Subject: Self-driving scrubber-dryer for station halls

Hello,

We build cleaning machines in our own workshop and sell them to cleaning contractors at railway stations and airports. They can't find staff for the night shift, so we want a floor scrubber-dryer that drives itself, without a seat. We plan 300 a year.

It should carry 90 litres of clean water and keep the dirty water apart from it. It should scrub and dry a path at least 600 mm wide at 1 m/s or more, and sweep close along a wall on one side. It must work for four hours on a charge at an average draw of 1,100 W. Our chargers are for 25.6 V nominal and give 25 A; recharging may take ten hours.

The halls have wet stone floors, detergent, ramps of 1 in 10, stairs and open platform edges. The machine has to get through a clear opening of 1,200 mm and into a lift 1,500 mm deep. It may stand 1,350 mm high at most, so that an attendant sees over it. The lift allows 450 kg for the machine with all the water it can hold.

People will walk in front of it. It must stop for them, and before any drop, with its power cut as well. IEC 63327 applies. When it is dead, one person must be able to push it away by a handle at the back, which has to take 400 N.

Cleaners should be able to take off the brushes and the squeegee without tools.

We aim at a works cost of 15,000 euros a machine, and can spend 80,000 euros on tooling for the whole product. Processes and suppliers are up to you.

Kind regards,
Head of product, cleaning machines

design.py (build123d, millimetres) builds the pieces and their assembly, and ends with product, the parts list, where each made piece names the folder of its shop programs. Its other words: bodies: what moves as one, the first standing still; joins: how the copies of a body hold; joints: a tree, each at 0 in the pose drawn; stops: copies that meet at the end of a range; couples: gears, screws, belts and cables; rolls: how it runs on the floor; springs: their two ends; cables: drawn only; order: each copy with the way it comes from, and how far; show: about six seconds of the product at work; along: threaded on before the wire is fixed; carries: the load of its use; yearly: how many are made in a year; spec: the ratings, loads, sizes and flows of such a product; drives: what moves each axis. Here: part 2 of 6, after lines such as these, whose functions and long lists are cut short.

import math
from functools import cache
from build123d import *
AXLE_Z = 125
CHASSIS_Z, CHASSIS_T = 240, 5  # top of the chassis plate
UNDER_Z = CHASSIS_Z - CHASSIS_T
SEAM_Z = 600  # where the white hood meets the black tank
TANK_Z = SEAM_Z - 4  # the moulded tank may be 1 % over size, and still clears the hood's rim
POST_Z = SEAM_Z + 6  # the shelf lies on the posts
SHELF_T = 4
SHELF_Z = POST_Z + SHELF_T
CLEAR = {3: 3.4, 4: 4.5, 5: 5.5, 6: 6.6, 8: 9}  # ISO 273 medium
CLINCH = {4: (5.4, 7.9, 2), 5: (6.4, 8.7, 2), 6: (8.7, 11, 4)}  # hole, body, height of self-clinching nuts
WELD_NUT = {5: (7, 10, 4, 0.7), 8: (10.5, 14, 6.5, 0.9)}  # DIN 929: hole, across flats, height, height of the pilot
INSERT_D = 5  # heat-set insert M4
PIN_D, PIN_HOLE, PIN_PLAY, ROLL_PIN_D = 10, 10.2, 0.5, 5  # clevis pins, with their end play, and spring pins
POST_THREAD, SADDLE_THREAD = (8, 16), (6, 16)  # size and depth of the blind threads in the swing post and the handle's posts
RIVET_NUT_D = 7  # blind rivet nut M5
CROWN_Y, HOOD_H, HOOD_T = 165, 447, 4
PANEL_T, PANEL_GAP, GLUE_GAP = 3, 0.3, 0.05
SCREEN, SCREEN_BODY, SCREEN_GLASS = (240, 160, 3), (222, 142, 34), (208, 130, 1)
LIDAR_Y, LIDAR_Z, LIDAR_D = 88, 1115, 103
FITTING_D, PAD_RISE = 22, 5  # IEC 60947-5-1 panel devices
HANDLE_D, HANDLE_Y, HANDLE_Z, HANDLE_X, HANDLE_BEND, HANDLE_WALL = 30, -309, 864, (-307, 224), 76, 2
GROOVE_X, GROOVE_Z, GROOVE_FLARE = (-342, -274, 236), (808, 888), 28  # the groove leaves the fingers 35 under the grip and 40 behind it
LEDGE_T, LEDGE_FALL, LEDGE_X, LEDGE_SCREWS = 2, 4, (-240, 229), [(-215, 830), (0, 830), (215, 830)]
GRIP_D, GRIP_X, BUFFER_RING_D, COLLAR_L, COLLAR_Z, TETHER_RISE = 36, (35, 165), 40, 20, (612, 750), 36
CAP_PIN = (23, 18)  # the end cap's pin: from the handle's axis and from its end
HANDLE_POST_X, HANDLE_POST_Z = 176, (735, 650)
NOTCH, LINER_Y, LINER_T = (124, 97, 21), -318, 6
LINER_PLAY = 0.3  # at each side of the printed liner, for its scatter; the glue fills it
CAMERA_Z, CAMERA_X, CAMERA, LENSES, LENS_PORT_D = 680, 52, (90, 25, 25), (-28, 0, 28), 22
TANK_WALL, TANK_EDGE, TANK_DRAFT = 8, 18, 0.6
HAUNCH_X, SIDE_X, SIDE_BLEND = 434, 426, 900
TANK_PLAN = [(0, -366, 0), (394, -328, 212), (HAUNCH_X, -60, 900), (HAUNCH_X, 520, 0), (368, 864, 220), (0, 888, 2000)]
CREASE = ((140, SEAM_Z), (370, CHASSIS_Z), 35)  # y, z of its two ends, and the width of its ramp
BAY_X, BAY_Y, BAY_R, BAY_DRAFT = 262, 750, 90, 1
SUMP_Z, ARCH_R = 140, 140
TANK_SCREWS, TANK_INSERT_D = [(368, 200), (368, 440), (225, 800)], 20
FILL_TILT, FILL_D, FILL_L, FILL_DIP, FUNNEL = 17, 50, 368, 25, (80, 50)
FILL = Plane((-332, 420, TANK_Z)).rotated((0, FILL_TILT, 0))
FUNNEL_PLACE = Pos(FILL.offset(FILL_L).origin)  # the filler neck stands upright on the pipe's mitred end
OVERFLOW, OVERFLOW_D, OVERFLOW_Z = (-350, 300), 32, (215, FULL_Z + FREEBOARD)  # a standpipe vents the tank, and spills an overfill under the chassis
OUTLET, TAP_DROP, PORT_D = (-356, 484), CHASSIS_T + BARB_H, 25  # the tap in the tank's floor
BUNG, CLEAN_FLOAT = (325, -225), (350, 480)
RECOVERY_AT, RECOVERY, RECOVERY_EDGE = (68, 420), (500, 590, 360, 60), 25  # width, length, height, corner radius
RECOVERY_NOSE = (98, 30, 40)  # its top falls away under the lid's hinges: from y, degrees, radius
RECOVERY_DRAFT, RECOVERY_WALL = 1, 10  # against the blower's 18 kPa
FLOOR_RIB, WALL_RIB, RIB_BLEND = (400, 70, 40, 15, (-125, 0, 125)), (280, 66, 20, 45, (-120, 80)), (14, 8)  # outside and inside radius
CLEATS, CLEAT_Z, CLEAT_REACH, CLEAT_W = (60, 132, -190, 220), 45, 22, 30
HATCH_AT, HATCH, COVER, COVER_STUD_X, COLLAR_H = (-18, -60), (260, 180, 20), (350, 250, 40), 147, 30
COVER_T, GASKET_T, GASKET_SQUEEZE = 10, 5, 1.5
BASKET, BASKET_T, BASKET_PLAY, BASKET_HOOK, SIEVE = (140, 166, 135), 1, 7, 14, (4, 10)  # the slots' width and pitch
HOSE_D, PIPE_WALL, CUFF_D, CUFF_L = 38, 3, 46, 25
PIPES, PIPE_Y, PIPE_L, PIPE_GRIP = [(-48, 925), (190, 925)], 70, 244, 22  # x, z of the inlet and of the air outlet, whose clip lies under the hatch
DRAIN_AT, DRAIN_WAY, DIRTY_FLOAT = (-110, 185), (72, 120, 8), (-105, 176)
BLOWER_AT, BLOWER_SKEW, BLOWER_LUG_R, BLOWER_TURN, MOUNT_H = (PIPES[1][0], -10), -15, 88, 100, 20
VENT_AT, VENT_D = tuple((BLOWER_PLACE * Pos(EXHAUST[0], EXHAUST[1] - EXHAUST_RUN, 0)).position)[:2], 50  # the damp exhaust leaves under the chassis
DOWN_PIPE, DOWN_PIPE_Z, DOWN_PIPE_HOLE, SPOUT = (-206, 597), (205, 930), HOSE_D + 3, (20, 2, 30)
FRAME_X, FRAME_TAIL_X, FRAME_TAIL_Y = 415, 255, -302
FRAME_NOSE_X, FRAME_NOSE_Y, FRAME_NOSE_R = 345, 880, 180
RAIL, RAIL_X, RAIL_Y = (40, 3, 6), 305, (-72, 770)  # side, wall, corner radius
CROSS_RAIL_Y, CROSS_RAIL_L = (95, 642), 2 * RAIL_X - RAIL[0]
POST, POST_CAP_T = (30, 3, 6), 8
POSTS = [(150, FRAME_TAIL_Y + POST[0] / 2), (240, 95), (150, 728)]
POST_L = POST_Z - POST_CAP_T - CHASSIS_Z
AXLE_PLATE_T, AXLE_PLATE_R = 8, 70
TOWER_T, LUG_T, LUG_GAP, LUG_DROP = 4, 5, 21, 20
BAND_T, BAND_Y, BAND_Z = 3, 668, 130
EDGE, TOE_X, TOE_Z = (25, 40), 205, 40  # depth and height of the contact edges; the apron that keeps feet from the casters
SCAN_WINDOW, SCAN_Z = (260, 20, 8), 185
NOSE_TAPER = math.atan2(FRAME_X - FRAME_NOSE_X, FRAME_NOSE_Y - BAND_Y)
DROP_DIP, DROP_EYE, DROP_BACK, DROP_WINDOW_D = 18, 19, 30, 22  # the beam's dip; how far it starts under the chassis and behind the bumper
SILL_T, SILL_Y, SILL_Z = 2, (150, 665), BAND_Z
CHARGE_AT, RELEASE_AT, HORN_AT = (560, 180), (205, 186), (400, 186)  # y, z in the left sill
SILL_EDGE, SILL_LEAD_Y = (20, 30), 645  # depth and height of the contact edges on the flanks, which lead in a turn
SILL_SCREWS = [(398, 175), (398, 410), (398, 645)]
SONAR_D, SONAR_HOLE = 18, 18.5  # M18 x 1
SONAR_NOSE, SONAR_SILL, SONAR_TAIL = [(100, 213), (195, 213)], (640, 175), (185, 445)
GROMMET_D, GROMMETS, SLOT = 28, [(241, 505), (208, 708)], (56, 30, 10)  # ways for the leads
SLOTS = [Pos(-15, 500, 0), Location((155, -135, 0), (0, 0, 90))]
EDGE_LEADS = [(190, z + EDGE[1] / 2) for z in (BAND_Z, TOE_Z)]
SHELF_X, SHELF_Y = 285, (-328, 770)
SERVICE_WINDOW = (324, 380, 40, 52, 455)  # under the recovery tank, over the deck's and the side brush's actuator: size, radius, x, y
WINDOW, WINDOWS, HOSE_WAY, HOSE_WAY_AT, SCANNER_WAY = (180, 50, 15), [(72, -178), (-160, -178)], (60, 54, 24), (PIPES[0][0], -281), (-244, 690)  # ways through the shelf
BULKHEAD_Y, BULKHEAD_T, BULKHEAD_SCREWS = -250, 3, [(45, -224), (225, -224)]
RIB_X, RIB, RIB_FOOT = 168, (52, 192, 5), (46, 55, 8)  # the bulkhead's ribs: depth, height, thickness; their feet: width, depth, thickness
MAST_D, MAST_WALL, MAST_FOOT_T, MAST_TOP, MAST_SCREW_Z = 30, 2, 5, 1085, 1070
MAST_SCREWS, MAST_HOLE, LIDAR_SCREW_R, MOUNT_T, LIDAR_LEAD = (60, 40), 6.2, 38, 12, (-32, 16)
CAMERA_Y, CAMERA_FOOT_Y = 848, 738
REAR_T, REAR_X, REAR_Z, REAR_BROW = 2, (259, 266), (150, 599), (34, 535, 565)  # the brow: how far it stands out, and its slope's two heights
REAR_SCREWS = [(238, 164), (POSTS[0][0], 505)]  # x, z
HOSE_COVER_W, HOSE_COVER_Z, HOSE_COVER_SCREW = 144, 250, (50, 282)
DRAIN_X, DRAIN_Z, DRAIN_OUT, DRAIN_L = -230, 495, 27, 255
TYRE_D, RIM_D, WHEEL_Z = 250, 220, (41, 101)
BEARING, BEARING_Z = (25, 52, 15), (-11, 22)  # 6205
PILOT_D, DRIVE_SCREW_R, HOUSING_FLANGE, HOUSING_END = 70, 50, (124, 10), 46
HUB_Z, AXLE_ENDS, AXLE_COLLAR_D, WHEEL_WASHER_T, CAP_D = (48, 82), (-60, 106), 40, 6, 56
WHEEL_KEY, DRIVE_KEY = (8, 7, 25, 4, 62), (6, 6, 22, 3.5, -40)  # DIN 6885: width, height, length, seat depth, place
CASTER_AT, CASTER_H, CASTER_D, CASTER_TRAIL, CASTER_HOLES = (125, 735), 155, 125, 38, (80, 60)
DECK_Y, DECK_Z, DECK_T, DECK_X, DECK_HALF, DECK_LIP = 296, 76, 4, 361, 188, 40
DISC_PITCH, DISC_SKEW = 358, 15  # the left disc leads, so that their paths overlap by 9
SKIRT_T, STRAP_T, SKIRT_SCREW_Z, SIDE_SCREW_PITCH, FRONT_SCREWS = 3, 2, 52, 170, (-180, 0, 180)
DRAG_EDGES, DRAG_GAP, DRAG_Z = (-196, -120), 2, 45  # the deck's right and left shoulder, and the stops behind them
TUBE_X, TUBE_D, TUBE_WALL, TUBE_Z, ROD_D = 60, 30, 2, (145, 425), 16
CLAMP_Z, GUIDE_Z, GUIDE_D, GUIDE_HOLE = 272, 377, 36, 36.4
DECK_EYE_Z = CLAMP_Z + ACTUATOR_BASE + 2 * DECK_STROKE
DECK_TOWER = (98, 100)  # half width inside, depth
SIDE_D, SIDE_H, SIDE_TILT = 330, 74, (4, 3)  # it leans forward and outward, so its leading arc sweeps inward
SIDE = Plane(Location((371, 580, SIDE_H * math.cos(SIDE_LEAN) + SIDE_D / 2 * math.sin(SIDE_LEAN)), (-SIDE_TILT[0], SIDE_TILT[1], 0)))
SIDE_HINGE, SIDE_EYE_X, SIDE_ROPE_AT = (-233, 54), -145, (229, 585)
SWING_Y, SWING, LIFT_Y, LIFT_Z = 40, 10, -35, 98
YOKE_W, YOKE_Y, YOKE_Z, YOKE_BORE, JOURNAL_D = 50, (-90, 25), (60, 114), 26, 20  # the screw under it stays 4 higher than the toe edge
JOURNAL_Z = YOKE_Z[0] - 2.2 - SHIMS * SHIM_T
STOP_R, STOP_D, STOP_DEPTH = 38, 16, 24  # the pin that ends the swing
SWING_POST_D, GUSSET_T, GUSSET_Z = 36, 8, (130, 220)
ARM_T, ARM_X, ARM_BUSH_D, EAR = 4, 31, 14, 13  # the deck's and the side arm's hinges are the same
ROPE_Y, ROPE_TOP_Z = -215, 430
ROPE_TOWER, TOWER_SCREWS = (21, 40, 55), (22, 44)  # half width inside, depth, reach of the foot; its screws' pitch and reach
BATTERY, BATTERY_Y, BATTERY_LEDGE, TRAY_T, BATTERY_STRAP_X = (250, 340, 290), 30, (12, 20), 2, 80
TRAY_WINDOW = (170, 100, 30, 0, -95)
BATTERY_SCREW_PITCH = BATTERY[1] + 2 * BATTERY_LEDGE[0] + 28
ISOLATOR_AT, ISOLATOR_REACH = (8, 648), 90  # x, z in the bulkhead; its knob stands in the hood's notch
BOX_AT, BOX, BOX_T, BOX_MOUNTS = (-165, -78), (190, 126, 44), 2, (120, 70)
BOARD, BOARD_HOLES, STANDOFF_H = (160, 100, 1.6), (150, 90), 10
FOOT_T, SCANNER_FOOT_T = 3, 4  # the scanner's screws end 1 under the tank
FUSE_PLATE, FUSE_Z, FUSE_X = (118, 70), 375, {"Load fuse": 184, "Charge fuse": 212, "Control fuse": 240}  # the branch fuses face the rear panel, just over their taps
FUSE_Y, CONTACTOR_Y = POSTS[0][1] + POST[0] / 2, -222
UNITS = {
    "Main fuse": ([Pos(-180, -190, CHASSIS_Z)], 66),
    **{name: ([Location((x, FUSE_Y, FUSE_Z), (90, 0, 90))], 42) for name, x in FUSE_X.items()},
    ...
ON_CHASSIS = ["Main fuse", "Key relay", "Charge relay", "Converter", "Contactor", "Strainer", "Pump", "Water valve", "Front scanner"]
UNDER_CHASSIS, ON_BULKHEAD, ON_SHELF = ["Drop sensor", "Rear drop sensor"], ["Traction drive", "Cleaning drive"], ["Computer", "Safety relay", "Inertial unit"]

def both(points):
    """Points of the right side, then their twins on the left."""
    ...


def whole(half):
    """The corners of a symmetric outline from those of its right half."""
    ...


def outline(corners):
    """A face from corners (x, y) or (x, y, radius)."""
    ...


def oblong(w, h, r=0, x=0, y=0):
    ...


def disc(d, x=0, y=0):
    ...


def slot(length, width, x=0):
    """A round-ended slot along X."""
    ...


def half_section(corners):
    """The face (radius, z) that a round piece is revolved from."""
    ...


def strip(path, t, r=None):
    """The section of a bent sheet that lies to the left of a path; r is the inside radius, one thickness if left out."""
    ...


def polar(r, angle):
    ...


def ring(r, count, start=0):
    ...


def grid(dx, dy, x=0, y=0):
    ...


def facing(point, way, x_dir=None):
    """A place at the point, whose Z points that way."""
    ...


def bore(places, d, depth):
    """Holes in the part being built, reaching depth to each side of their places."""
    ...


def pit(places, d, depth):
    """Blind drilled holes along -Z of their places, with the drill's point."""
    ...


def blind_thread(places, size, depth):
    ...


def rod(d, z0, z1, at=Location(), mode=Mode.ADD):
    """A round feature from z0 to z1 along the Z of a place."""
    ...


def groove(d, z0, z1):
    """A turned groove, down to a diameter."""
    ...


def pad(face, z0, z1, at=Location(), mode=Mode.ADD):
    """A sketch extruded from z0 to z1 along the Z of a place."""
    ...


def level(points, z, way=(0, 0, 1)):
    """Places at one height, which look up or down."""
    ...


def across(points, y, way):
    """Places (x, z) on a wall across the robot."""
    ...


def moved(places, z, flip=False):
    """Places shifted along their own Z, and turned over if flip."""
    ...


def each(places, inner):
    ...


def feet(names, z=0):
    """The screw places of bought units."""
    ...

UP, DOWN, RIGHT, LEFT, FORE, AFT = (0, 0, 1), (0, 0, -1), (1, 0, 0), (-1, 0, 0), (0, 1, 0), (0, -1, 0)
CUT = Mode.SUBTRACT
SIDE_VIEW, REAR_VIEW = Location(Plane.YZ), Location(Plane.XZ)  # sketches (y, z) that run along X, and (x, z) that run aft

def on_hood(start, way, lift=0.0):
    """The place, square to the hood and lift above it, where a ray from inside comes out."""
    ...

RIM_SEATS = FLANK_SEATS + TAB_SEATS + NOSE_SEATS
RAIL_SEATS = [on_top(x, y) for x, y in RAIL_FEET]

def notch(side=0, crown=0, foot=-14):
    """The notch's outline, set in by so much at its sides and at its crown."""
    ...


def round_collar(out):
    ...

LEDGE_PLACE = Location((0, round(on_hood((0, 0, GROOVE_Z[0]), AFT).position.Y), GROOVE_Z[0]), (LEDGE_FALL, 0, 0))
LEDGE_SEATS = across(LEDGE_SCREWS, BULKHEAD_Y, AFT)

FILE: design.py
@cache
def make_groove_ledge():
    """The floor of the handle's groove. It is screwed to the bulkhead, and sheds water out over the hood's edge."""
    wall = [tuple((LEDGE_PLACE.inverse() * Pos(0, BULKHEAD_Y, z)).position)[1:] for z in (GROOVE_Z[0] + (BULKHEAD_Y - LEDGE_PLACE.position.Y) * math.tan(math.radians(LEDGE_FALL)), LEDGE_SCREWS[0][1] + 10)]
    brink = [(x, round(on_hood((x, 0, GROOVE_Z[0]), AFT).position.Y - LEDGE_PLACE.position.Y) - 2, r) for x, r in ((LEDGE_X[0], 3), (-130, 1200), (130, 1200), (LEDGE_X[1], 3))]
    with BuildPart() as ledge:
        pad(strip([(-5, 0), (wall[0][0], 0), wall[1]], LEDGE_T), *LEDGE_X, SIDE_VIEW)
        pad(outline([*brink, (LEDGE_X[1], 100), (LEDGE_X[0], 100)]), -1, 50, mode=Mode.INTERSECT)
        bore(each([LEDGE_PLACE.inverse()], LEDGE_SEATS), CLEAR[6], 3)
    return ledge.part


@cache
def make_notch_liner():
    """The notch's reveal; it steps over the edge of the shelf."""
    foot, head = (round(on_hood((0, 0, SEAM_Z + z), AFT).position.Y) for z in (0, NOTCH[1]))
    step_y, step_z = SHELF_Y[0] - 2, SHELF_Z + 3 - SEAM_Z
    with BuildPart() as liner:
        pad(notch(LINER_PLAY, GLUE_GAP, 0), -LINER_Y, -foot, REAR_VIEW)
        pad(notch(LINER_T, LINER_T), -LINER_Y, -foot, REAR_VIEW, CUT)
        pad(outline([(foot, 0), (step_y, 0), (step_y, step_z), (LINER_Y, step_z), (LINER_Y, NOTCH[1]), (head, NOTCH[1])]), -NOTCH[0], NOTCH[0], SIDE_VIEW, Mode.INTERSECT)
    return liner.part


@cache
def make_grab_rail():
    seats = each([RAIL_SEATS[0].inverse()], RAIL_SEATS)
    a, b = (top.position for top in moved(seats, 22))
    with BuildPart() as rail:
        for seat in seats:
            revolve(seat * half_section([(0, 0), (10, 0), (10, 33, 6), (0, 33)]), seat.z_axis)
        rod(13, 0, (b - a).length, facing(a, b - a))
        pit(moved(seats, 0, True), 3.3, 14)
    return rail.part


WHEEL_SCREW = facing((12, 0, 5), RIGHT)


@cache
def make_handwheel():
    with BuildPart() as wheel:
        revolve(half_section([(0, 0), (13, 0), (15, 12), (50, 14), (50, 8), (56, 8, 2), (56, 24, 5), (43, 24, 3), (39, 18, 3), (12, 18), (10, 22, 2), (0, 22)]), Axis.Z)
        rod(10, 0, 16, mode=CUT)
        rod(16, 10, 24, Pos(0, -46, 0))
        pit([Pos(0, -46, 24)], 6, 11)
        bore([WHEEL_SCREW], INSERT_D, 9)
    return wheel.part


HANDLE_FOOT_Z, CAP_PIN_AT = COLLAR_Z[0], facing((CAP_PIN[0], 0, CAP_PIN[1]), RIGHT)
HANDLE_PLACE = Pos(HANDLE_X[0], HANDLE_Y, HANDLE_FOOT_Z)
HANDLE_SEATS = [facing((x, HANDLE_Y, z), AFT, UP) for x, z in both([(HANDLE_POST_X, HANDLE_Z)])] + across([(HANDLE_X[0], z) for z in HANDLE_POST_Z], HANDLE_Y, AFT)
HANDLE_REACH = BULKHEAD_Y - HANDLE_Y
HANDLE_POST_D, HANDLE_POST_L = 20, HANDLE_REACH - HANDLE_D / 2 + 3


@cache
def make_handle():
    """Its origin is the foot of the leg."""
    run, rise = HANDLE_X[1] - HANDLE_X[0], HANDLE_Z - HANDLE_FOOT_Z
    with BuildPart() as handle:
        with BuildLine(Plane.XZ):
            FilletPolyline((0, 0), (0, rise), (run, rise), radius=HANDLE_BEND)
        with BuildSketch():
            Circle(HANDLE_D / 2)
            Circle(HANDLE_D / 2 - HANDLE_WALL, mode=CUT)
        sweep()
        bore([facing((run - CAP_PIN[1], HANDLE_D / 2, rise), FORE)], ROLL_PIN_D, 5)
        bore(each([HANDLE_PLACE.inverse()], HANDLE_SEATS), CLEAR[6], HANDLE_D)
    return handle.part


@cache
def make_handle_post():
    """It is welded to the bulkhead; a screw from behind draws the handle into its saddle."""
    with BuildPart() as post:
        rod(HANDLE_POST_D, 0, HANDLE_POST_L)
        blind_thread([Pos(0, 0, HANDLE_POST_L)], *SADDLE_THREAD)
        bore([facing((0, 0, HANDLE_REACH), FORE)], HANDLE_D, HANDLE_POST_D)
    return post.part


@cache
def make_handle_cap():
    bore_r, r = HANDLE_D / 2 + 0.25, CAP_PIN[0]
    with BuildPart() as cap:
        revolve(half_section([(0, 0), (bore_r, 0), (bore_r, 35), (bore_r + 1, 36), (r - 2, 36), (r, 34), (r, -4), (r - 4, -8), (0, -8)]), Axis.Z)
        bore([CAP_PIN_AT], ROLL_PIN_D, 12)
    return cap.part


# ================================================================ tanks
OUTLET_AT = facing((*OUTLET, CHASSIS_Z), DOWN)
TANK_SEATS = level(both(TANK_SCREWS), CHASSIS_Z, DOWN)
TANK_PORTS = [OUTLET_AT, *level(both([BUNG]), SUMP_Z, DOWN), *level([CLEAN_FLOAT], TANK_Z)]
TANK_HOLES = [(TANK_SEATS, TANK_INSERT_D, 12), (TANK_PORTS[:3], PORT_D, 12), ([Location(FILL)], FILL_D, 20), (level([OVERFLOW], CHASSIS_Z, DOWN), OVERFLOW_D, 12)]


def sharp_edges(part, angle=60):
    """Edges where two faces meet at that angle or more."""
    normals = {}
    for face in part.faces():
        for edge in face.edges():
            normals.setdefault(edge, []).append(face.normal_at(edge @ 0.5))
    return [edge for edge, n in normals.items() if len(n) == 2 and n[0].get_angle(n[1]) > angle]


def drafted(face, z0, z1, angle):
    """A sketch raised with its walls leaning in by the angle."""
    solid = Solid.extrude(Pos(0, 0, z0) * face, (0, 0, z1 - z0))
    return solid.draft([f for f in solid.faces() if abs(f.normal_at().Z) < 0.1], Plane.XY.offset(z0), angle)


@cache
def tank_body(inset=0):
    """A horseshoe round the machine bay, with a sump behind each wheel; with an inset, the room inside it."""
    (y0, z0), (y1, z1), ramp = CREASE
    (xa, ya, _), (xb, yb, _) = TANK_PLAN[3:5]
    turn, lean = ya + (yb - ya) * (xa - SIDE_X) / (xa - xb), math.tan(math.radians(TANK_DRAFT))
    plans = [outline(whole(half)) for half in ([*TANK_PLAN[:3], (xa, ya)], [(SIDE_X, 40), (SIDE_X, turn, SIDE_BLEND), *TANK_PLAN[4:]])]
    rear, front = (drafted(Face(plan.outer_wire().offset_2d(-inset)) if inset else plan, SUMP_Z + inset, TANK_Z - inset, TANK_DRAFT) for plan in plans)
    for side in (1, -1):  # each haunch runs out into the flank along a slanted crease
        top, foot = (Vector(side * (HAUNCH_X - lean * (z - SUMP_Z)), y, z) for y, z in ((y0, z0), (y1, z1)))
        rear = rear.split(Plane(top, z_dir=(foot - top).cross(Vector(side * (SIDE_X - HAUNCH_X), ramp, 0)) * side).offset(-inset), Keep.BOTTOM)
    bay = drafted(oblong(2 * (BAY_X + inset), 1400 + 2 * inset, BAY_R + inset, 0, BAY_Y - 700), SUMP_Z, TANK_Z + 1, -BAY_DRAFT)
    with BuildPart() as body:
        add([rear, front])
        add(bay, mode=CUT)
        with BuildSketch(Plane.YZ) as arch:
            add([disc(2 * (ARCH_R + inset), 0, AXLE_Z), oblong(1000, 2 * (CHASSIS_Z + inset), 0, 500)])
            fillet([v for v in arch.vertices() if 0 < v.X < ARCH_R and v.Y > SUMP_Z], 25 - inset)
        extrude(amount=500, both=True, mode=CUT)
        fillet([e for e in sharp_edges(body.part) if abs((e % 0.5).Z) > 0.99 and e.length > 400], 25 - inset)
        fillet(sharp_edges(body.part), TANK_EDGE - inset)
    return body.part


@cache
def make_clean_tank():
    outside, room = tank_body(), tank_body(TANK_WALL)
    with BuildPart() as tank:
        add(outside)
        add(room, mode=CUT)
        for hole in TANK_HOLES:
            bore(*hole)
        bore(TANK_PORTS[3:], PORT_D, 12)  # M25 x 1.5 for the float switch
    return tank.part


def on_tank(way, along, z):
    """A place on the recovery tank's wall that looks that way, with its X upward."""
    way, over = Vector(way), z - RECOVERY[2] / 2
    lean = math.copysign(math.tan(math.radians(RECOVERY_DRAFT)), over)
    return facing(way * (RECOVERY[0 if way.X else 1] / 2 - over * lean) + (abs(way.Y) * along, abs(way.X) * along, z), way + (0, 0, lean), UP)


RECOVERY_PLACE = Pos(*RECOVERY_AT, SHELF_Z)
RECOVERY_TOP = SHELF_Z + RECOVERY[2]
RECOVERY_SEATS = [on_tank(way, along, CLEAT_Z) for way, along in zip((AFT, FORE, LEFT, LEFT), CLEATS)] + level(grid(2 * COVER_STUD_X, 0, *HATCH_AT), RECOVERY[2] + COLLAR_H)
RECOVERY_PORTS = each([RECOVERY_PLACE.inverse()], across(PIPES, RECOVERY_AT[1] - RECOVERY[1] / 2, AFT) + level([DRAIN_AT], SHELF_Z, DOWN) + level([DIRTY_FLOAT], RECOVERY_TOP))
RECOVERY_HOLES = [(RECOVERY_SEATS, TANK_INSERT_D, 14), (RECOVERY_PORTS[:3], HOSE_D, 20)]
CLEAT_SEATS, CLEAT_FOOT = each([RECOVERY_PLACE], RECOVERY_SEATS[:len(CLEATS)]), Rot(0, RECOVERY_DRAFT, 0) * facing((-CLEAT_Z, 0, CLEAT_REACH), RIGHT, UP)


def moulded_rib(size, r, grow):
    """A round-ended rib that stands on z = 0 and is rooted under it, with its crest rounded, grown all round."""
    (length, width, depth, lean, _), root = size, RECOVERY_WALL + 2
    more = 2 * (grow / math.cos(math.radians(lean)) + root * math.tan(math.radians(lean)))
    rib = Solid.extrude_taper(Pos(0, 0, -root) * slot(length + more, width + more), (0, 0, root + depth + grow), lean)
    return rib.fillet(r + grow, rib.edges().group_by(Axis.Z)[-1])


@cache
def recovery_body(inset=0):
    """With an inset, the room inside it. The mould parts at half height. The water runs round the ends of the floor's ribs to the drain."""
    (w, length, h, r), (y, fall, blend), (convex, concave) = RECOVERY, RECOVERY_NOSE, RIB_BLEND
    y, end, out = y - inset * math.tan(math.radians(fall / 2)), length / 2 + 30, h / 2 * math.tan(math.radians(RECOVERY_DRAFT)) - inset
    walls = [on_tank(AFT, 0, h / 2), *[on_tank(way, along, h / 2) for way in (RIGHT, LEFT) for along in WALL_RIB[4]]]
    with BuildPart() as body:
        add(drafted(oblong(w + 2 * out, length + 2 * out, r + out), 0, h + 5, RECOVERY_DRAFT))
        add([at * moulded_rib(WALL_RIB, convex, -inset) for at in walls])
        fillet([e for e in sharp_edges(body.part, 30) if 1 < e.center().Z < h], concave + inset)
        split(bisect_by=Plane.XY.offset(h / 2))
        mirror(about=Plane.XY.offset(h / 2))
        pad(outline([(-end, inset), (end, inset), (end, h - inset - (end - y) * math.tan(math.radians(fall))), (y, h - inset, blend - inset), (-end, h - inset)]), -w, w, SIDE_VIEW, Mode.INTERSECT)
        fillet(sharp_edges(body.part, 30), RECOVERY_EDGE - inset)
        add([Pos(0, v, 0) * moulded_rib(FLOOR_RIB, concave, inset) for v in FLOOR_RIB[4]], mode=CUT)
        fillet(sharp_edges(body.part), convex - inset)
        pad(round_collar(-inset), h - inset, h + COLLAR_H - inset, Pos(*HATCH_AT))
        fillet(body.edges().group_by(Axis.Z)[-1], convex - 1 - inset)
        fillet(sharp_edges(body.part), 6 + inset)
    return body.part


def hatch_outline():
    """It narrows beside the basket, and so keeps that in front of the inlet."""
    (w, length, r), step = HATCH, BASKET[0] + BASKET_PLAY + 3 - HATCH[0] / 2
    front = [(w / 2, length / 2 - 14, r), (step, length / 2 - 14, 3), (step, length / 2, 10), (-w / 2, length / 2, r)]
    return Pos(*HATCH_AT) * outline(front + [(x, -y, radius) for x, y, radius in front[::-1]])


@cache
def make_recovery_tank():
    outside, room, rim = recovery_body(), recovery_body(RECOVERY_WALL), RECOVERY[2] + COLLAR_H
    with BuildPart() as tank:
        add(outside)
        add(room, mode=CUT)
        pad(hatch_outline(), rim - RECOVERY_WALL - 1, rim + 1, mode=CUT)
        for hole in RECOVERY_HOLES:
            bore(*hole)
        bore(RECOVERY_PORTS[3:], PORT_D, 12)  # M25 x 1.5 for the float switch
    return tank.part


def tube(d, wall, z0, z1):
    with BuildPart() as length:
        rod(d, z0, z1)
        rod(d - 2 * wall, z0, z1, mode=CUT)
    return length.part


@cache
def make_fill_pipe():
    plain = tube(FILL_D, PIPE_WALL, -FILL_DIP, FILL_L + FILL_D)
    with BuildPart() as pipe:
        add(plain)
        split(bisect_by=Plane((0, 0, FILL_L)).rotated((0, -FILL_TILT, 0)), keep=Keep.BOTTOM)
    return pipe.part


@cache
def make_down_pipe():
    return tube(HOSE_D, PIPE_WALL, 0, DOWN_PIPE_Z[1] - DOWN_PIPE_Z[0])


@cache
def make_overflow_pipe():
    return tube(OVERFLOW_D, PIPE_WALL, 0, OVERFLOW_Z[1] - OVERFLOW_Z[0])


@cache
def make_tank_pipe():
    return tube(HOSE_D, PIPE_WALL, 0, PIPE_L)


@cache
def make_tank_cover():
    with BuildPart() as cover:
        pad(oblong(*COVER), 0, COVER_T)
        bore(grid(2 * COVER_STUD_X, 0), 10, 20)
    return cover.part


@cache
def make_tank_gasket():
    with BuildPart() as gasket:
        pad(oblong(*COVER), 0, GASKET_T)
        pad(oblong(HATCH[0], BASKET[1] + 2 * BASKET_HOOK + 4, 8), 0, GASKET_T, mode=CUT)  # it clears the basket's lips
        bore(grid(2 * COVER_STUD_X, 0), 10, 20)
    return gasket.part


BASKET_PLACE = RECOVERY_PLACE * Pos(HATCH_AT[0] + (BASKET[0] - HATCH[0]) / 2 + BASKET_PLAY, HATCH_AT[1], RECOVERY[2] + COLLAR_H)


@cache
def make_basket():
    """An open tray that hangs on the hatch's rim by two lips, and lifts out. Its blind wall keeps the spray from the air outlet."""
    (w, length, h), t, (gap, pitch) = BASKET, BASKET_T, SIEVE
    x, y, relief = w / 2, length / 2, 3 * BASKET_T
    mouth = (BASKET_PLACE.inverse() * Pos(PIPES[0][0], 0, PIPES[0][1])).position
    sieve = lambda count, long, v: [oblong(gap, long, 0, pitch * (k - (count - 1) / 2), v) for k in range(count)]
    with BuildPart() as basket:
        pad(strip([(-y - BASKET_HOOK, 0), (-y, 0), (-y, -h), (y, -h), (y, 0), (y + BASKET_HOOK, 0)], t), relief - x, x - relief, SIDE_VIEW)
        pad(strip([(-x, -relief), (-x, -h), (x, -h), (x, -relief)], t), relief - y, y - relief, REAR_VIEW)
        for wall, slots in ((Pos(0, 0, -h), sieve(11, length - 50, 0)), (Pos(-x, 0, 0) * SIDE_VIEW, sieve(13, h - 55, -h / 2)), (Pos(0, y, 0) * REAR_VIEW, sieve(11, h - 75, 45 - h))):
            extrude([wall * face for face in slots], 2 * t, both=True, mode=CUT)
        pad(slot(80, 24), -2 * t, 2 * t, Pos(0, y, -32) * REAR_VIEW, CUT)  # finger grip
        bore(across([(mouth.X, mouth.Z)], -y, AFT), HOSE_D, 2 * t)
    return basket.part


@cache
def make_tank_cleat():
    """Its origin is the tank's plug, with X upward; the slots take up the moulding's scatter."""
    lean = math.tan(math.radians(RECOVERY_DRAFT))
    heel, toe = -CLEAT_Z * math.hypot(1, lean), CLEAT_REACH + 13
    with BuildPart() as cleat:
        pad(strip([(heel + toe * lean, toe), (heel, 0), (18, 0)], FOOT_T), -CLEAT_W / 2, CLEAT_W / 2, REAR_VIEW)
        for at, d in ((Location(), CLEAR[8]), (CLEAT_FOOT, CLEAR[6])):
            pad(slot(d + 6, d), -1, FOOT_T + 1, at, CUT)
    return cleat.part


# ================================================================ welded frame
TOWERS = [Pos(0, ROPE_Y, CHASSIS_Z), Location((*SIDE_ROPE_AT, CHASSIS_Z), (0, 0, 90))]
TOWER_HALVES = each(TOWERS, [Rot(0, 0, turn) for turn in (0, 180)])
TOWER_SEATS = each(TOWER_HALVES, level(grid(0, *TOWER_SCREWS), TOWER_T))
DISC_POINTS = ring(DISC_PITCH / 2, 2, -DISC_SKEW)
BATTERY_SEATS = grid(2 * BATTERY_STRAP_X, BATTERY_SCREW_PITCH, 0, BATTERY_Y)
CHASSIS_THREADS = {
    3: [tuple(at.position)[:2] for at in feet(UNDER_CHASSIS)],
    4: both(SILL_SCREWS),
    5: [tuple(at.position)[:2] for at in feet(ON_CHASSIS) + TOWER_SEATS] + BATTERY_SEATS,
}
TAIL_SEATS = across([(x, z - CHASSIS_Z) for x, z in both(REAR_SCREWS[:1])], FRAME_TAIL_Y, AFT)
CASTER_SEATS = [p for x, y in both([CASTER_AT]) for p in grid(*CASTER_HOLES, x, y)]


@cache
def make_chassis():
    """z = 0 is its top. Two tabs at the tail carry the rear panel."""
    tail, root = FRAME_TAIL_Y, FRAME_TAIL_Y + 18
    edge = [(70, ROPE_Y - 32, 10), (70, tail, 3), (175, tail, 3), (175, root, 3), (FRAME_TAIL_X, root), (FRAME_TAIL_X, RAIL_Y[0], 5), (350, RAIL_Y[0], 5), (350, 145, 10), (FRAME_X, 145, 5), (FRAME_X, BAND_Y), (FRAME_NOSE_X, FRAME_NOSE_Y, FRAME_NOSE_R)]
    with BuildPart() as chassis:
        pad(outline(whole(edge)), -CHASSIS_T, 0)
        for x in (FRAME_TAIL_X - 65, -FRAME_TAIL_X):
            pad(strip([(root + 5, 0), (tail, 0), (tail, REAR_Z[0] - CHASSIS_Z)], CHASSIS_T, 6), x, x + 65, SIDE_VIEW)
        bore([(x, y + DECK_Y) for x, y in DISC_POINTS], 130, 6)
        bore([(0, ROPE_Y), SIDE_ROPE_AT], 34, 6)
        bore([VENT_AT], VENT_D, 6)
        bore([OVERFLOW], OVERFLOW_D + 12, 6)
        bore([DOWN_PIPE], DOWN_PIPE_HOLE, 6)
        bore(grid(2 * TUBE_X, 0, 0, DECK_Y), GUIDE_HOLE, 6)
        bore(both(GROMMETS), GROMMET_D, 6)
        for at in SLOTS:
            pad(oblong(*SLOT), -CHASSIS_T, 0, at, CUT)
        bore(both(TANK_SCREWS), CLEAR[8], 6)
        pad(oblong(*TRAY_WINDOW), -CHASSIS_T, 0, Pos(0, BATTERY_Y, 0), CUT)
        pad(oblong(48, 70, 12, OUTLET[0], OUTLET[1] + 10), -CHASSIS_T, 0, mode=CUT)  # the tank's tap drops through
        for size, points in CHASSIS_THREADS.items():
            bore(points, size, 6)
        bore(TAIL_SEATS, 5, 6)
    return chassis.part


def box_tube(size, length):
    side, wall, r = size
    pad(oblong(side, side, r), 0, length)
    pad(oblong(side - 2 * wall, side - 2 * wall, r - wall), 0, length, mode=CUT)


@cache
def make_rail():
    with BuildPart() as rail:
        box_tube(RAIL, RAIL_Y[1] - RAIL_Y[0])
    return rail.part


@cache
def make_cross_rail():
    with BuildPart() as rail:
        box_tube(RAIL, CROSS_RAIL_L)
    return rail.part


POST_SEAT = across([(0, REAR_SCREWS[1][1] - CHASSIS_Z)], -POST[0] / 2, AFT)


@cache
def make_post():
    """The hole vents it for welding; in the two rear posts it takes a rivet nut for the rear panel."""
    with BuildPart() as post:
        box_tube(POST, POST_L)
        bore(POST_SEAT, RIVET_NUT_D, 5)
    return post.part


@cache
def make_post_cap():
    with BuildPart() as cap:
        pad(oblong(POST[0] - 2, POST[0] - 2, 5), -POST_CAP_T, 0)
        bore([(0, 0)], 8, 10)
    return cap.part


FUSE_PLATE_PLACE = facing((POSTS[0][0] - POST[0] / 2 + FUSE_PLATE[0] / 2, FUSE_Y, FUSE_Z), AFT)
FUSE_SEATS = each([FUSE_PLATE_PLACE.inverse()], feet(FUSE_X))


@cache
def make_fuse_plate():
    with BuildPart() as plate:
        pad(oblong(*FUSE_PLATE, 5), -CHASSIS_T, 0)
        bore(FUSE_SEATS, 5, 6)
    return plate.part

DRAG_STOP_L = UNDER_Z - RAIL[0] - DRAG_Z


@cache
def make_drag_stop():
    """It hangs under a rail just behind the deck, and takes a knock off the spring tubes."""
    with BuildPart() as stop:
        box_tube(POST, DRAG_STOP_L)
    return stop.part


HANGER_PLACE = Location((Location(SIDE) * Pos(SIDE_HINGE[0], 0, SIDE_HINGE[1])).position, (-SIDE_TILT[0], 0, 0))
HANGER_L = (UNDER_Z - HANGER_PLACE.position.Z) / math.cos(math.radians(SIDE_TILT[0]))


@cache
def make_side_hanger():
    """Its origin is the side arm's hinge; its slanted top gives the brush its forward lean."""
    side, wall, r = POST
    with BuildPart() as hanger:
        pad(oblong(side, YOKE_W, r), -EAR, HANGER_L + 5)
        pad(oblong(side - 2 * wall, YOKE_W - 2 * wall, r - wall), -EAR, HANGER_L + 5, mode=CUT)
        split(bisect_by=Plane((0, 0, HANGER_L)).rotated((SIDE_TILT[0], 0, 0)), keep=Keep.BOTTOM)
        bore([REAR_VIEW], PIN_HOLE, YOKE_W)
    return hanger.part


@cache
def make_axle_plate():
    with BuildPart() as plate:
        rod(2 * AXLE_PLATE_R, -AXLE_PLATE_T, 0)
        pad(oblong(2 * AXLE_PLATE_R, UNDER_Z - AXLE_Z, 0, 0, (UNDER_Z - AXLE_Z) / 2), -AXLE_PLATE_T, 0)
        bore([(0, 0)], PILOT_D + 0.4, 10)
        bore(ring(DRIVE_SCREW_R, 4, 45), CLEAR[8], 10)
    return plate.part


@cache
def make_caster_bridge():
    h = UNDER_Z - CASTER_H
    with BuildPart() as bridge:
        pad(strip([(-68, h), (-68, 0), (68, 0), (68, h)], CHASSIS_T, 6), -185, 185, SIDE_VIEW)
        bore([(x, y - CASTER_AT[1]) for x, y in CASTER_SEATS], WELD_NUT[8][0], 6)
    return bridge.part


@cache
def make_deck_tower():
    """Half of the arch from which the deck's actuator hangs; the two halves are butt welded at the crown."""
    (half, depth), height = DECK_TOWER, DECK_EYE_Z + LUG_DROP - CHASSIS_Z
    with BuildPart() as arch:
        pad(strip([(-half, 0), (-half, height), (0, height)], TOWER_T), -depth / 2, depth / 2, REAR_VIEW)
    return arch.part


@cache
def make_rope_tower():
    """One of two bolted uprights, between which a rope's actuator hangs."""
    (half, depth, toe), eye = ROPE_TOWER, ROPE_TOP_Z - CHASSIS_Z
    with BuildPart() as upright:
        pad(strip([(half, eye + 16), (half, 0), (toe, 0)], TOWER_T), -depth / 2, depth / 2, REAR_VIEW)
        fillet(upright.edges().filter_by(Axis.X).group_by(Axis.Z)[-1], 12)
        bore([facing((half, 0, eye), RIGHT)], PIN_HOLE, 2 * TOWER_T)
        bore(grid(0, *TOWER_SCREWS), CLEAR[5], 2 * TOWER_T)
    return upright.part


@cache
def make_lug():
    with BuildPart() as lug:
        pad(outline(whole([(16, -16, 14), (16, LUG_DROP)])), -LUG_T / 2, LUG_T / 2)
        bore([(0, 0)], PIN_HOLE, 5)
    return lug.part


@cache
def make_guide_plate():
    half, depth = DECK_TOWER
    with BuildPart() as plate:
        pad(outline(whole([(half, 6 - depth / 2), (half, depth / 2 - 6), (22, depth / 2 - 6, 4), (22, -21, 15)])), -CHASSIS_T, 0)
        bore(grid(2 * TUBE_X, 0), GUIDE_HOLE, 6)
    return plate.part


def bumper_line(out):
    """The chassis's tapered nose, so far outside it."""
    return whole([(FRAME_X + out * math.cos(NOSE_TAPER), out * math.sin(NOSE_TAPER)), (FRAME_NOSE_X + out * math.tan(math.pi / 4 - NOSE_TAPER / 2), FRAME_NOSE_Y + out - BAND_Y)])[::-1]


DROP_WINDOWS = each([Pos(0, -BAND_Y, -BAND_Z)], each(UNITS["Drop sensor"][0], across([(0, DROP_EYE + DROP_BACK * math.tan(math.radians(DROP_DIP)))], -DROP_BACK - BAND_T, AFT)))


@cache
def make_bumper_band():
    nose = FRAME_NOSE_Y - BAND_Y
    with BuildPart() as band:
        pad(strip(bumper_line(0), BAND_T, FRAME_NOSE_R), 0, CHASSIS_Z - BAND_Z)
        pad(outline(whole([(TOE_X, TOE_Z - BAND_Z, 5), (TOE_X, 0)])), -nose - BAND_T, -nose, REAR_VIEW)
        pad(oblong(*SCAN_WINDOW, 0, SCAN_Z - BAND_Z), -nose - 5, -nose + 5, REAR_VIEW, CUT)
        bore(DROP_WINDOWS, DROP_WINDOW_D, 6)
        bore(across([(x, z - BAND_Z) for x, z in both(SONAR_NOSE)], nose, FORE), SONAR_HOLE, 5)
        bore(across([(x, z - BAND_Z) for x, z in both(EDGE_LEADS[:1]) + EDGE_LEADS[1:]], nose, FORE), 14, 5)
    return band.part


@cache
def make_swing_post():
    """Stainless, as it stands in the spray; it is welded to the chassis with 309L filler. z = 0 is the journal's lower end."""
    r, body, shoulder, top = JOURNAL_D / 2, SWING_POST_D / 2, YOKE_Z[1] + 2 - JOURNAL_Z, UNDER_Z - JOURNAL_Z
    with BuildPart() as post:
        revolve(half_section([(0, 0), (r - 1, 0), (r, 1), (r, shoulder), (body, shoulder), (body, top - 1), (body - 1, top), (0, top)]), Axis.Z)
        blind_thread([Rot(180, 0, 0)], *POST_THREAD)
    return post.part


@cache
def make_post_gusset():
    """It ties the swing post to the side and the bottom of the cross rail; drawn in y and z."""
    post, rail, under_rail, (z0, z1) = SWING_Y + SWING_POST_D / 2, CROSS_RAIL_Y[0] - RAIL[0] / 2, UNDER_Z - RAIL[0], GUSSET_Z
    toe = CROSS_RAIL_Y[0] + 5
    with BuildPart() as gusset:
        pad(outline([(post, z0), (post + 8, z0), (toe, under_rail - 10), (toe, under_rail), (rail, under_rail, 2), (rail, z1), (post, z1)]), -GUSSET_T / 2, GUSSET_T / 2)
    return gusset.part


@cache
def make_stop_plate():
    play = 1
    end = SWING - math.degrees((play - 0.02) / STOP_R)
    with BuildPart() as plate:
        pad(outline(whole([(26, -STOP_R - 22, 8), (26, 26, 20)])), 0, CHASSIS_T)
        bore([(0, 0)], SWING_POST_D + 0.3, 6)
        with BuildSketch():
            SlotArc(Edge.make_three_point_arc(*[polar(STOP_R, a - 90) for a in (-end, 0, end)]), STOP_D + 2 * play)
        extrude(amount=CHASSIS_T, mode=CUT)
    return plate.part


# ================================================================ bolted sheet metal
@cache
def make_right_sill():
    """Its origin lies on the top outer edge, in line with the axle."""
    x0 = FRAME_X + BAND_T
    with BuildPart() as sill:
        pad(strip([(0, SILL_Z - UNDER_Z), (0, 0), (-32, 0)], SILL_T), -SILL_Y[1], -SILL_Y[0], REAR_VIEW)
        fillet(sill.edges().filter_by(Axis.X).group_by(Axis.Z)[0], 12)
        bore([(x - x0, y) for x, y in SILL_SCREWS], CLEAR[4], 3)
        bore([facing((0, SONAR_SILL[0], SONAR_SILL[1] - UNDER_Z), RIGHT)], SONAR_HOLE, 3)
        bore([facing((0, SILL_LEAD_Y, SILL_Z + SILL_EDGE[1] / 2 - UNDER_Z), RIGHT)], 12, 3)
    return sill.part


@cache
def make_left_sill():
    twin = mirror(make_right_sill(), Plane.YZ)
    with BuildPart() as sill:
        add(twin)
        bore([facing((0, y, z - UNDER_Z), LEFT) for y, z in (CHARGE_AT, RELEASE_AT, HORN_AT)], FITTING_D + 0.5, 3)
    return sill.part


@cache
def make_rear_panel():
    """y = 0 is its inner face; heights are from the floor."""
    out, z0, z1 = REAR_BROW
    with BuildPart() as rear:
        pad(strip([(0, REAR_Z[0]), (0, z0), (-out, z1), (-out, REAR_Z[1])], REAR_T), -REAR_X[1], REAR_X[1], SIDE_VIEW)
        for side in (1, -1):  # its edges follow the tank's draft
            pad(outline([(side * REAR_X[0], REAR_Z[0]), (side * REAR_X[1], REAR_Z[0]), (side * REAR_X[1], z0 - 15)]), -5, 5, REAR_VIEW, CUT)
        pad(outline(whole([(190, REAR_Z[0] - 5), (165, REAR_Z[0] + 24, 10), (66, REAR_Z[0] + 24, 10), (66, HOSE_COVER_Z - 2, 10)])), -5, 5, REAR_VIEW, CUT)
        bore(across(both(REAR_SCREWS), 0, AFT), CLEAR[5], 3)
        bore(across(both([HOSE_COVER_SCREW]), 0, AFT), CLINCH[5][0], 3)
        bore(across(both([SONAR_TAIL]), 0, AFT), SONAR_HOLE, 3)
        bore(across([(DRAIN_X, DRAIN_Z)], 0, AFT), 40.5, 3)
    return rear.part


@cache
def make_hose_cover():
    with BuildPart() as cover:
        pad(strip([(-46, -52), (-46, -14), (0, 0), (0, 46)], REAR_T, 4), -HOSE_COVER_W / 2, HOSE_COVER_W / 2, SIDE_VIEW)
        for end in (0, -1):
            fillet(cover.edges().filter_by(Axis.Y).group_by(Axis.Z)[end], 8)
        bore(across(grid(2 * HOSE_COVER_SCREW[0], 0, 0, HOSE_COVER_SCREW[1] - HOSE_COVER_Z), 0, AFT), CLEAR[5], 3)
    return cover.part


MOUNT_SEATS = [(BLOWER_AT[0] + x, BLOWER_AT[1] + y) for x, y in ring(BLOWER_LUG_R, 3, BLOWER_TURN + BLOWER_SKEW)] + grid(*BOX_MOUNTS, *BOX_AT)
SHELF_M5 = [tuple(at.position)[:2] for at in feet(ON_SHELF)] + grid(2 * CAMERA_X, 0, 0, CAMERA_FOOT_Y)
MAST_SEATS = grid(*MAST_SCREWS, 0, LIDAR_Y)
SHELF_M6 = both(BULKHEAD_SCREWS) + MAST_SEATS + [tuple(at.position)[:2] for at in each(CLEAT_SEATS, [CLEAT_FOOT])]
FINGER_SEATS = each([Pos(0, 0, -POST_Z)], moved(RIM_SEATS, -HOOD_T - PANEL_GAP))


@cache
def make_shelf():
    """It is bolted to the posts. Eight fingers reach over the tank and, bent up to the hood's lean, carry the hood."""
    (x, y, _), room = FUNNEL_PLACE.position, FUNNEL[0] / 2 + 4
    edge = [(SHELF_X, SHELF_Y[0], 70), (SHELF_X, SHELF_Y[1], 90), (-SHELF_X, SHELF_Y[1], 90), (-SHELF_X, y + room, 5), (x + room, y + room, 20), (x + room, y - room, 20), (-SHELF_X, y - room, 5), (-SHELF_X, SHELF_Y[0], 70)]
    with BuildPart() as shelf:
        pad(outline(edge), 0, SHELF_T)
        for seat in FINGER_SEATS:
            n, p = seat.z_axis.direction, seat.position
            out, lean = Vector(n.X, n.Y).normalized(), math.tan(math.asin(n.Z))
            pad(strip([(-160, 0), (p.Z * lean, 0), (-14 * lean, p.Z + 14)], SHELF_T, 5), -18, 18, facing((p.X, p.Y, 0), out.cross(Vector(UP)), out))
        for window in (*[oblong(*WINDOW, *at) for at in WINDOWS], oblong(*HOSE_WAY, *HOSE_WAY_AT), oblong(*DRAIN_WAY, *DRAIN_AT), oblong(*SERVICE_WINDOW)):
            pad(window, 0, SHELF_T, mode=CUT)
        bore([BLOWER_AT], 104, 5)
        bore([VENT_AT], VENT_D + 4, 5)
        bore([SCANNER_WAY], GROMMET_D, 5)
        bore([DOWN_PIPE], DOWN_PIPE_HOLE, 5)
        bore(both(POSTS), CLEAR[8], 5)
        bore(MOUNT_SEATS, CLEAR[6], 5)
        bore(SHELF_M5 + FINGER_SEATS, CLINCH[5][0], 5)
        bore(SHELF_M6, CLINCH[6][0], 5)
    return shelf.part


BULKHEAD_PLACE = Pos(0, BULKHEAD_Y, SHELF_Z)
BULKHEAD_EDGE = [(262, -1), (262, 12, 2), (365, 12, 5), (355, 110, 300), (325, 198, 200), (285, 256, 100), (250, 284, 30)]


@cache
def make_bulkhead():
    """The rear upright: it backs the handle's groove, and carries the handle, the isolator and both motor drives."""
    with BuildPart() as bulkhead:
        pad(strip([(0, 300), (0, 0), (38, 0)], BULKHEAD_T), -400, 400, SIDE_VIEW)
        pad(outline(whole(BULKHEAD_EDGE)), -50, 5, REAR_VIEW, Mode.INTERSECT)
        pad(oblong(54, 130, 26, PIPES[0][0], 105), -5, 5, REAR_VIEW, CUT)  # way for the suction hose
        bore([(x, y - BULKHEAD_Y) for x, y in both(BULKHEAD_SCREWS)], CLEAR[6], 5)
        bore(each([BULKHEAD_PLACE.inverse()], feet(ON_BULKHEAD) + LEDGE_SEATS), CLINCH[5][0], 5)
        bore(across([(ISOLATOR_AT[0], ISOLATOR_AT[1] - SHELF_Z)], 0, AFT), FITTING_D + 0.5, 5)
    return bulkhead.part


@cache
def make_bulkhead_rib():
    """It leads a push on the handle down to a rear post."""
    depth, height, t = RIB
    with BuildPart() as rib:
        pad(outline([(0, 0), (0, height), (-10, height, 5), (-depth, 15, 10), (-depth, 0)]), -t / 2, t / 2)
    return rib.part


@cache
def make_rib_foot():
    width, depth, t = RIB_FOOT
    with BuildPart() as foot:
        pad(oblong(width, depth, 2, 0, -depth / 2), 0, t)
        bore([(0, POSTS[0][1] - BULKHEAD_Y)], CLEAR[8] + 1, 2 * t)
    return foot.part


@cache
def make_mast_foot():
    """Its wide holes let the lidar be centred in the pedestal."""
    with BuildPart() as foot:
        pad(oblong(MAST_SCREWS[0] + 24, MAST_SCREWS[1] + 24, 8), 0, MAST_FOOT_T)
        bore(grid(*MAST_SCREWS) + [(0, 0)], CLEAR[8], 6)
    return foot.part


MAST_L = MAST_TOP - SHELF_Z - MAST_FOOT_T


@cache
def make_mast():
    """z = 0 is its top."""
    with BuildPart() as mast:
        rod(MAST_D, -MAST_L, 0)
        rod(MAST_D - 2 * MAST_WALL, -MAST_L, 0, mode=CUT)
        bore([facing((0, 0, MAST_SCREW_Z - MAST_TOP), RIGHT)], MAST_HOLE, 20)
    return mast.part


@cache
def make_lidar_mount():
    stem, top = MAST_D / 2 - MAST_WALL - 0.15, LIDAR_Z - MAST_TOP
    with BuildPart() as mount:
        revolve(half_section([(0, -30), (stem - 1, -30), (stem, -29), (stem, 0), (17, 0), (17, top - MOUNT_T), (46, top - MOUNT_T), (46, top - 0.5), (45.5, top), (0, top)]), Axis.Z)
        bore(level(ring(LIDAR_SCREW_R, 3, 90), top), CLEAR[4], MOUNT_T)
        bore(level([(0, LIDAR_LEAD[0])], top), LIDAR_LEAD[1], MOUNT_T)
        bore([facing((0, 0, MAST_SCREW_Z - MAST_TOP), RIGHT)], MAST_HOLE, 20)
    return mount.part


@cache
def make_camera_bracket():
    h, foot = CAMERA_Z - SHELF_Z, CAMERA_FOOT_Y - CAMERA_Y
    with BuildPart() as bracket:
        pad(strip([(foot - 12, 0), (0, 0), (0, h + 18)], FOOT_T), -100, 100, SIDE_VIEW)
        bore(grid(2 * CAMERA_X, 0, 0, foot), CLEAR[5], 4)
        bore(across([p for x in (CAMERA_X, -CAMERA_X) for p in grid(45, 0, x, h)], 0, AFT), CLEAR[3], 4)
        bore(across(grid(2 * CAMERA_X, 0, 0, h), 0, AFT), 16, 4)
    return bracket.part


@cache
def make_screen_clamp():
    half, h = SCREEN_BODY[1] / 2 + 5, SCREEN_BODY[2] - PANEL_T + STRAP_T - 0.1
    with BuildPart() as clamp:
        pad(strip([(-half, h), (-half, 0), (half, 0), (half, h)], STRAP_T), -12, 12, SIDE_VIEW)
        bore(grid(0, 75), CLEAR[4], 3)  # VESA 75
    return clamp.part


@cache
def make_battery_tray():
    """Its two lips guide the battery in from behind."""
    x, y, ear = BATTERY[0] / 2 + 2 * TRAY_T, BATTERY[1] / 2 - 40, BATTERY_SCREW_PITCH / 2 + 10
    with BuildPart() as tray:
        pad(oblong(2 * BATTERY_STRAP_X + 40, 2 * ear, 5), 0, TRAY_T)
        pad(strip([(-x, 25), (-x, 0), (x, 0), (x, 25)], TRAY_T), -y, y, REAR_VIEW)
        bore(grid(2 * BATTERY_STRAP_X, BATTERY_SCREW_PITCH), CLEAR[5], 3)
        pad(oblong(*TRAY_WINDOW), 0, TRAY_T, mode=CUT)
    return tray.part


@cache
def make_battery_strap():
    """It hooks over a ledge of the battery; its origin is its screw."""
    (depth, h), wall = BATTERY_LEDGE, (BATTERY_SCREW_PITCH - BATTERY[1]) / 2
    with BuildPart() as strap:
        pad(strip([(-10, 0), (wall - depth - 0.5, 0), (wall - depth - 0.5, h), (wall - 1, h)], TRAY_T), -15, 15, SIDE_VIEW)
        bore([(0, 0)], CLEAR[5], 3)
    return strap.part


BOARD_SEATS = grid(*BOARD_HOLES) + grid(0, 62, 9)
BOX_SEATS = [facing((side * BOX[0] / 2, 0, BOX[2] - 16), (side, 0, 0), FORE) for side in (1, -1)]


@cache
def make_controller_box():
    x, y, h = BOX[0] / 2, BOX[1] / 2, BOX[2]
    with BuildPart() as box:
        pad(strip([(-x, h - 3), (-x, 0), (x, 0), (x, h - 3)], BOX_T), -y, y, REAR_VIEW)
        bore(grid(*BOX_MOUNTS), CLEAR[6], 3)
        bore(BOARD_SEATS, 4.2, 3)
        bore(BOX_SEATS, CLINCH[4][0], 3)
    return box.part


@cache
def make_controller_cover():
    """Its long walls stop short of the floor, which leaves a slot for the leads."""
    x, y, h = BOX[0] / 2 + 0.1, BOX[1] / 2 + 1, BOX[2]
    with BuildPart() as cover:
        pad(oblong(2 * x - 10, 2 * y - 10), h, h + BOX_T)
        pad(strip([(-x, h - 26), (-x, h), (x, h), (x, h - 26)], BOX_T), 5 - y, y - 5, REAR_VIEW)
        pad(strip([(-y, h - 18), (-y, h), (y, h), (y, h - 18)], BOX_T), 5 - x, x - 5, SIDE_VIEW)
        bore(BOX_SEATS, CLEAR[4], 4)
    return cover.part


@cache
def make_controller_board():
    with BuildPart() as board:
        pad(oblong(*BOARD[:2]), 0, BOARD[2])
        bore(BOARD_SEATS, 3.2, 3)
    return board.part


# ================================================================ rear wheels
def key_shape(key, shaft_d, height):
    """A parallel key, or its seat, on the +Y side of a shaft along Z."""
    width, _, length, depth, z = key
    return Solid.extrude(facing((0, shaft_d / 2 - depth, z), FORE, UP) * slot(length, width), (0, height, 0))


def keyway(key, shaft_d):
    """The slot in a hub, DIN 6885."""
    top = shaft_d / 2 - key[3] + key[1] + 0.3
    return oblong(key[0], top, 0, 0, top / 2)


@cache
def make_bearing_housing():
    seat, pilot, (flange_d, flange_t), (z0, z1) = BEARING[1] / 2 - 0.006, PILOT_D / 2, HOUSING_FLANGE, (BEARING_Z[0], HOUSING_END)
    outside = [(pilot - 1, z0), (pilot, z0 + 1), (pilot, 0), (flange_d / 2, 0), (flange_d / 2, flange_t), (pilot, flange_t), (pilot, z1 - 1), (pilot - 1, z1)]
    inside = [(seat + 1, z1), (seat, z1 - 1), (seat, BEARING_Z[1]), (seat - 3, BEARING_Z[1]), (seat - 3, z0 + BEARING[2]), (seat, z0 + BEARING[2]), (seat, z0 + 0.5), (seat + 0.5, z0)]
    with BuildPart() as housing:
        revolve(half_section(outside + inside), Axis.Z)
        bore(ring(DRIVE_SCREW_R, 4, 45), CLEAR[8], 12)
    return housing.part


AXLE_GROOVES = [(23.9, BEARING_Z[0] - 1.3, BEARING_Z[0]), (13, HUB_Z[1] - 5, HUB_Z[1] - 1)]  # DIN 471 and the thread's relief: diameter, from, to


def axle_profile():
    (z0, z1), seat, collar, r = AXLE_ENDS, BEARING[0] / 2 + 0.005, BEARING_Z[1] + BEARING[2], AXLE_COLLAR_D / 2
    return [(0, z0), (9, z0), (9.99, z0 + 1), (9.99, -17), (seat - 1, -17), (seat, -16), (seat, collar), (16, collar), (r, collar + 1), (r, HUB_Z[0] - 1), (r - 0.5, HUB_Z[0]),
            (12.49, HUB_Z[0]), (12.49, HUB_Z[1] - 6), (11.5, HUB_Z[1] - 5), (8, HUB_Z[1] - 5), (8, z1 - 1.5), (6.5, z1), (0, z1)]


@cache
def make_axle():
    with BuildPart() as axle:
        revolve(half_section(axle_profile()), Axis.Z)
        for size in AXLE_GROOVES:
            groove(*size)
        add([key_shape(WHEEL_KEY, 25, 10), key_shape(DRIVE_KEY, 20, 10)], mode=CUT)
    return axle.part


WEB_Z, SPOKES, SPOKE, SPOKE_R = (85, 93), 5, (12, 7, 5), (33, 95)  # cast ribs on the outer face: width at root and crest, height; their ends lie in hub and rim


def wheel_casting(stock):
    """The wheel's hub without its bores; stock lies on the faces that are turned."""
    (z0, z1), rim, (w0, w1) = WHEEL_Z, RIM_D / 2, WEB_Z
    tread = [(rim + stock, z0 - stock), (rim + 1.6 * stock, w0), (rim + stock, z1 + stock)] if stock else [(rim, z0), (rim, z1)]
    root, crest, height = SPOKE
    rib = outline(whole([(root, w1 - 1), (root, w1), (root / 2, w1, 3), (crest / 2, w1 + height, 2)]))
    with BuildPart() as hub:
        revolve(half_section([(0, HUB_Z[0] - stock), (28 - stock / 4, HUB_Z[0] - stock), (37, w0, 4), (rim - 9, w0, 4), (rim - 7, z0 - stock), *tread, (rim - 16 + stock, z1 + stock), (rim - 24, w1, 6),
                              (40, w1, 4), (36 - stock / 2, z1 + stock), (0, z1 + stock)]), Axis.Z)
        for k in range(SPOKES):
            pad(rib, *SPOKE_R, Rot(0, 0, 180 + 360 * k / SPOKES) * REAR_VIEW)
    return hub.part


@cache
def make_wheel_hub():
    casting, top = wheel_casting(0), WHEEL_Z[1]
    with BuildPart() as hub:
        add(casting)
        revolve(half_section([(0, HUB_Z[0]), (13.5, HUB_Z[0]), (12.5, HUB_Z[0] + 1), (12.5, HUB_Z[1]), (CAP_D / 2, HUB_Z[1]), (CAP_D / 2, top - 1), (CAP_D / 2 + 1, top), (0, top)]), Axis.Z, mode=CUT)
        pad(keyway(WHEEL_KEY, 25), *HUB_Z, mode=CUT)
    return hub.part


@cache
def make_tyre():
    (z0, z1), r = WHEEL_Z, RIM_D / 2 + 0.05
    with BuildPart() as tyre:
        revolve(half_section([(r, z0), (TYRE_D / 2, z0, 10), (TYRE_D / 2, z1, 10), (r, z1)]), Axis.Z)
    return tyre.part
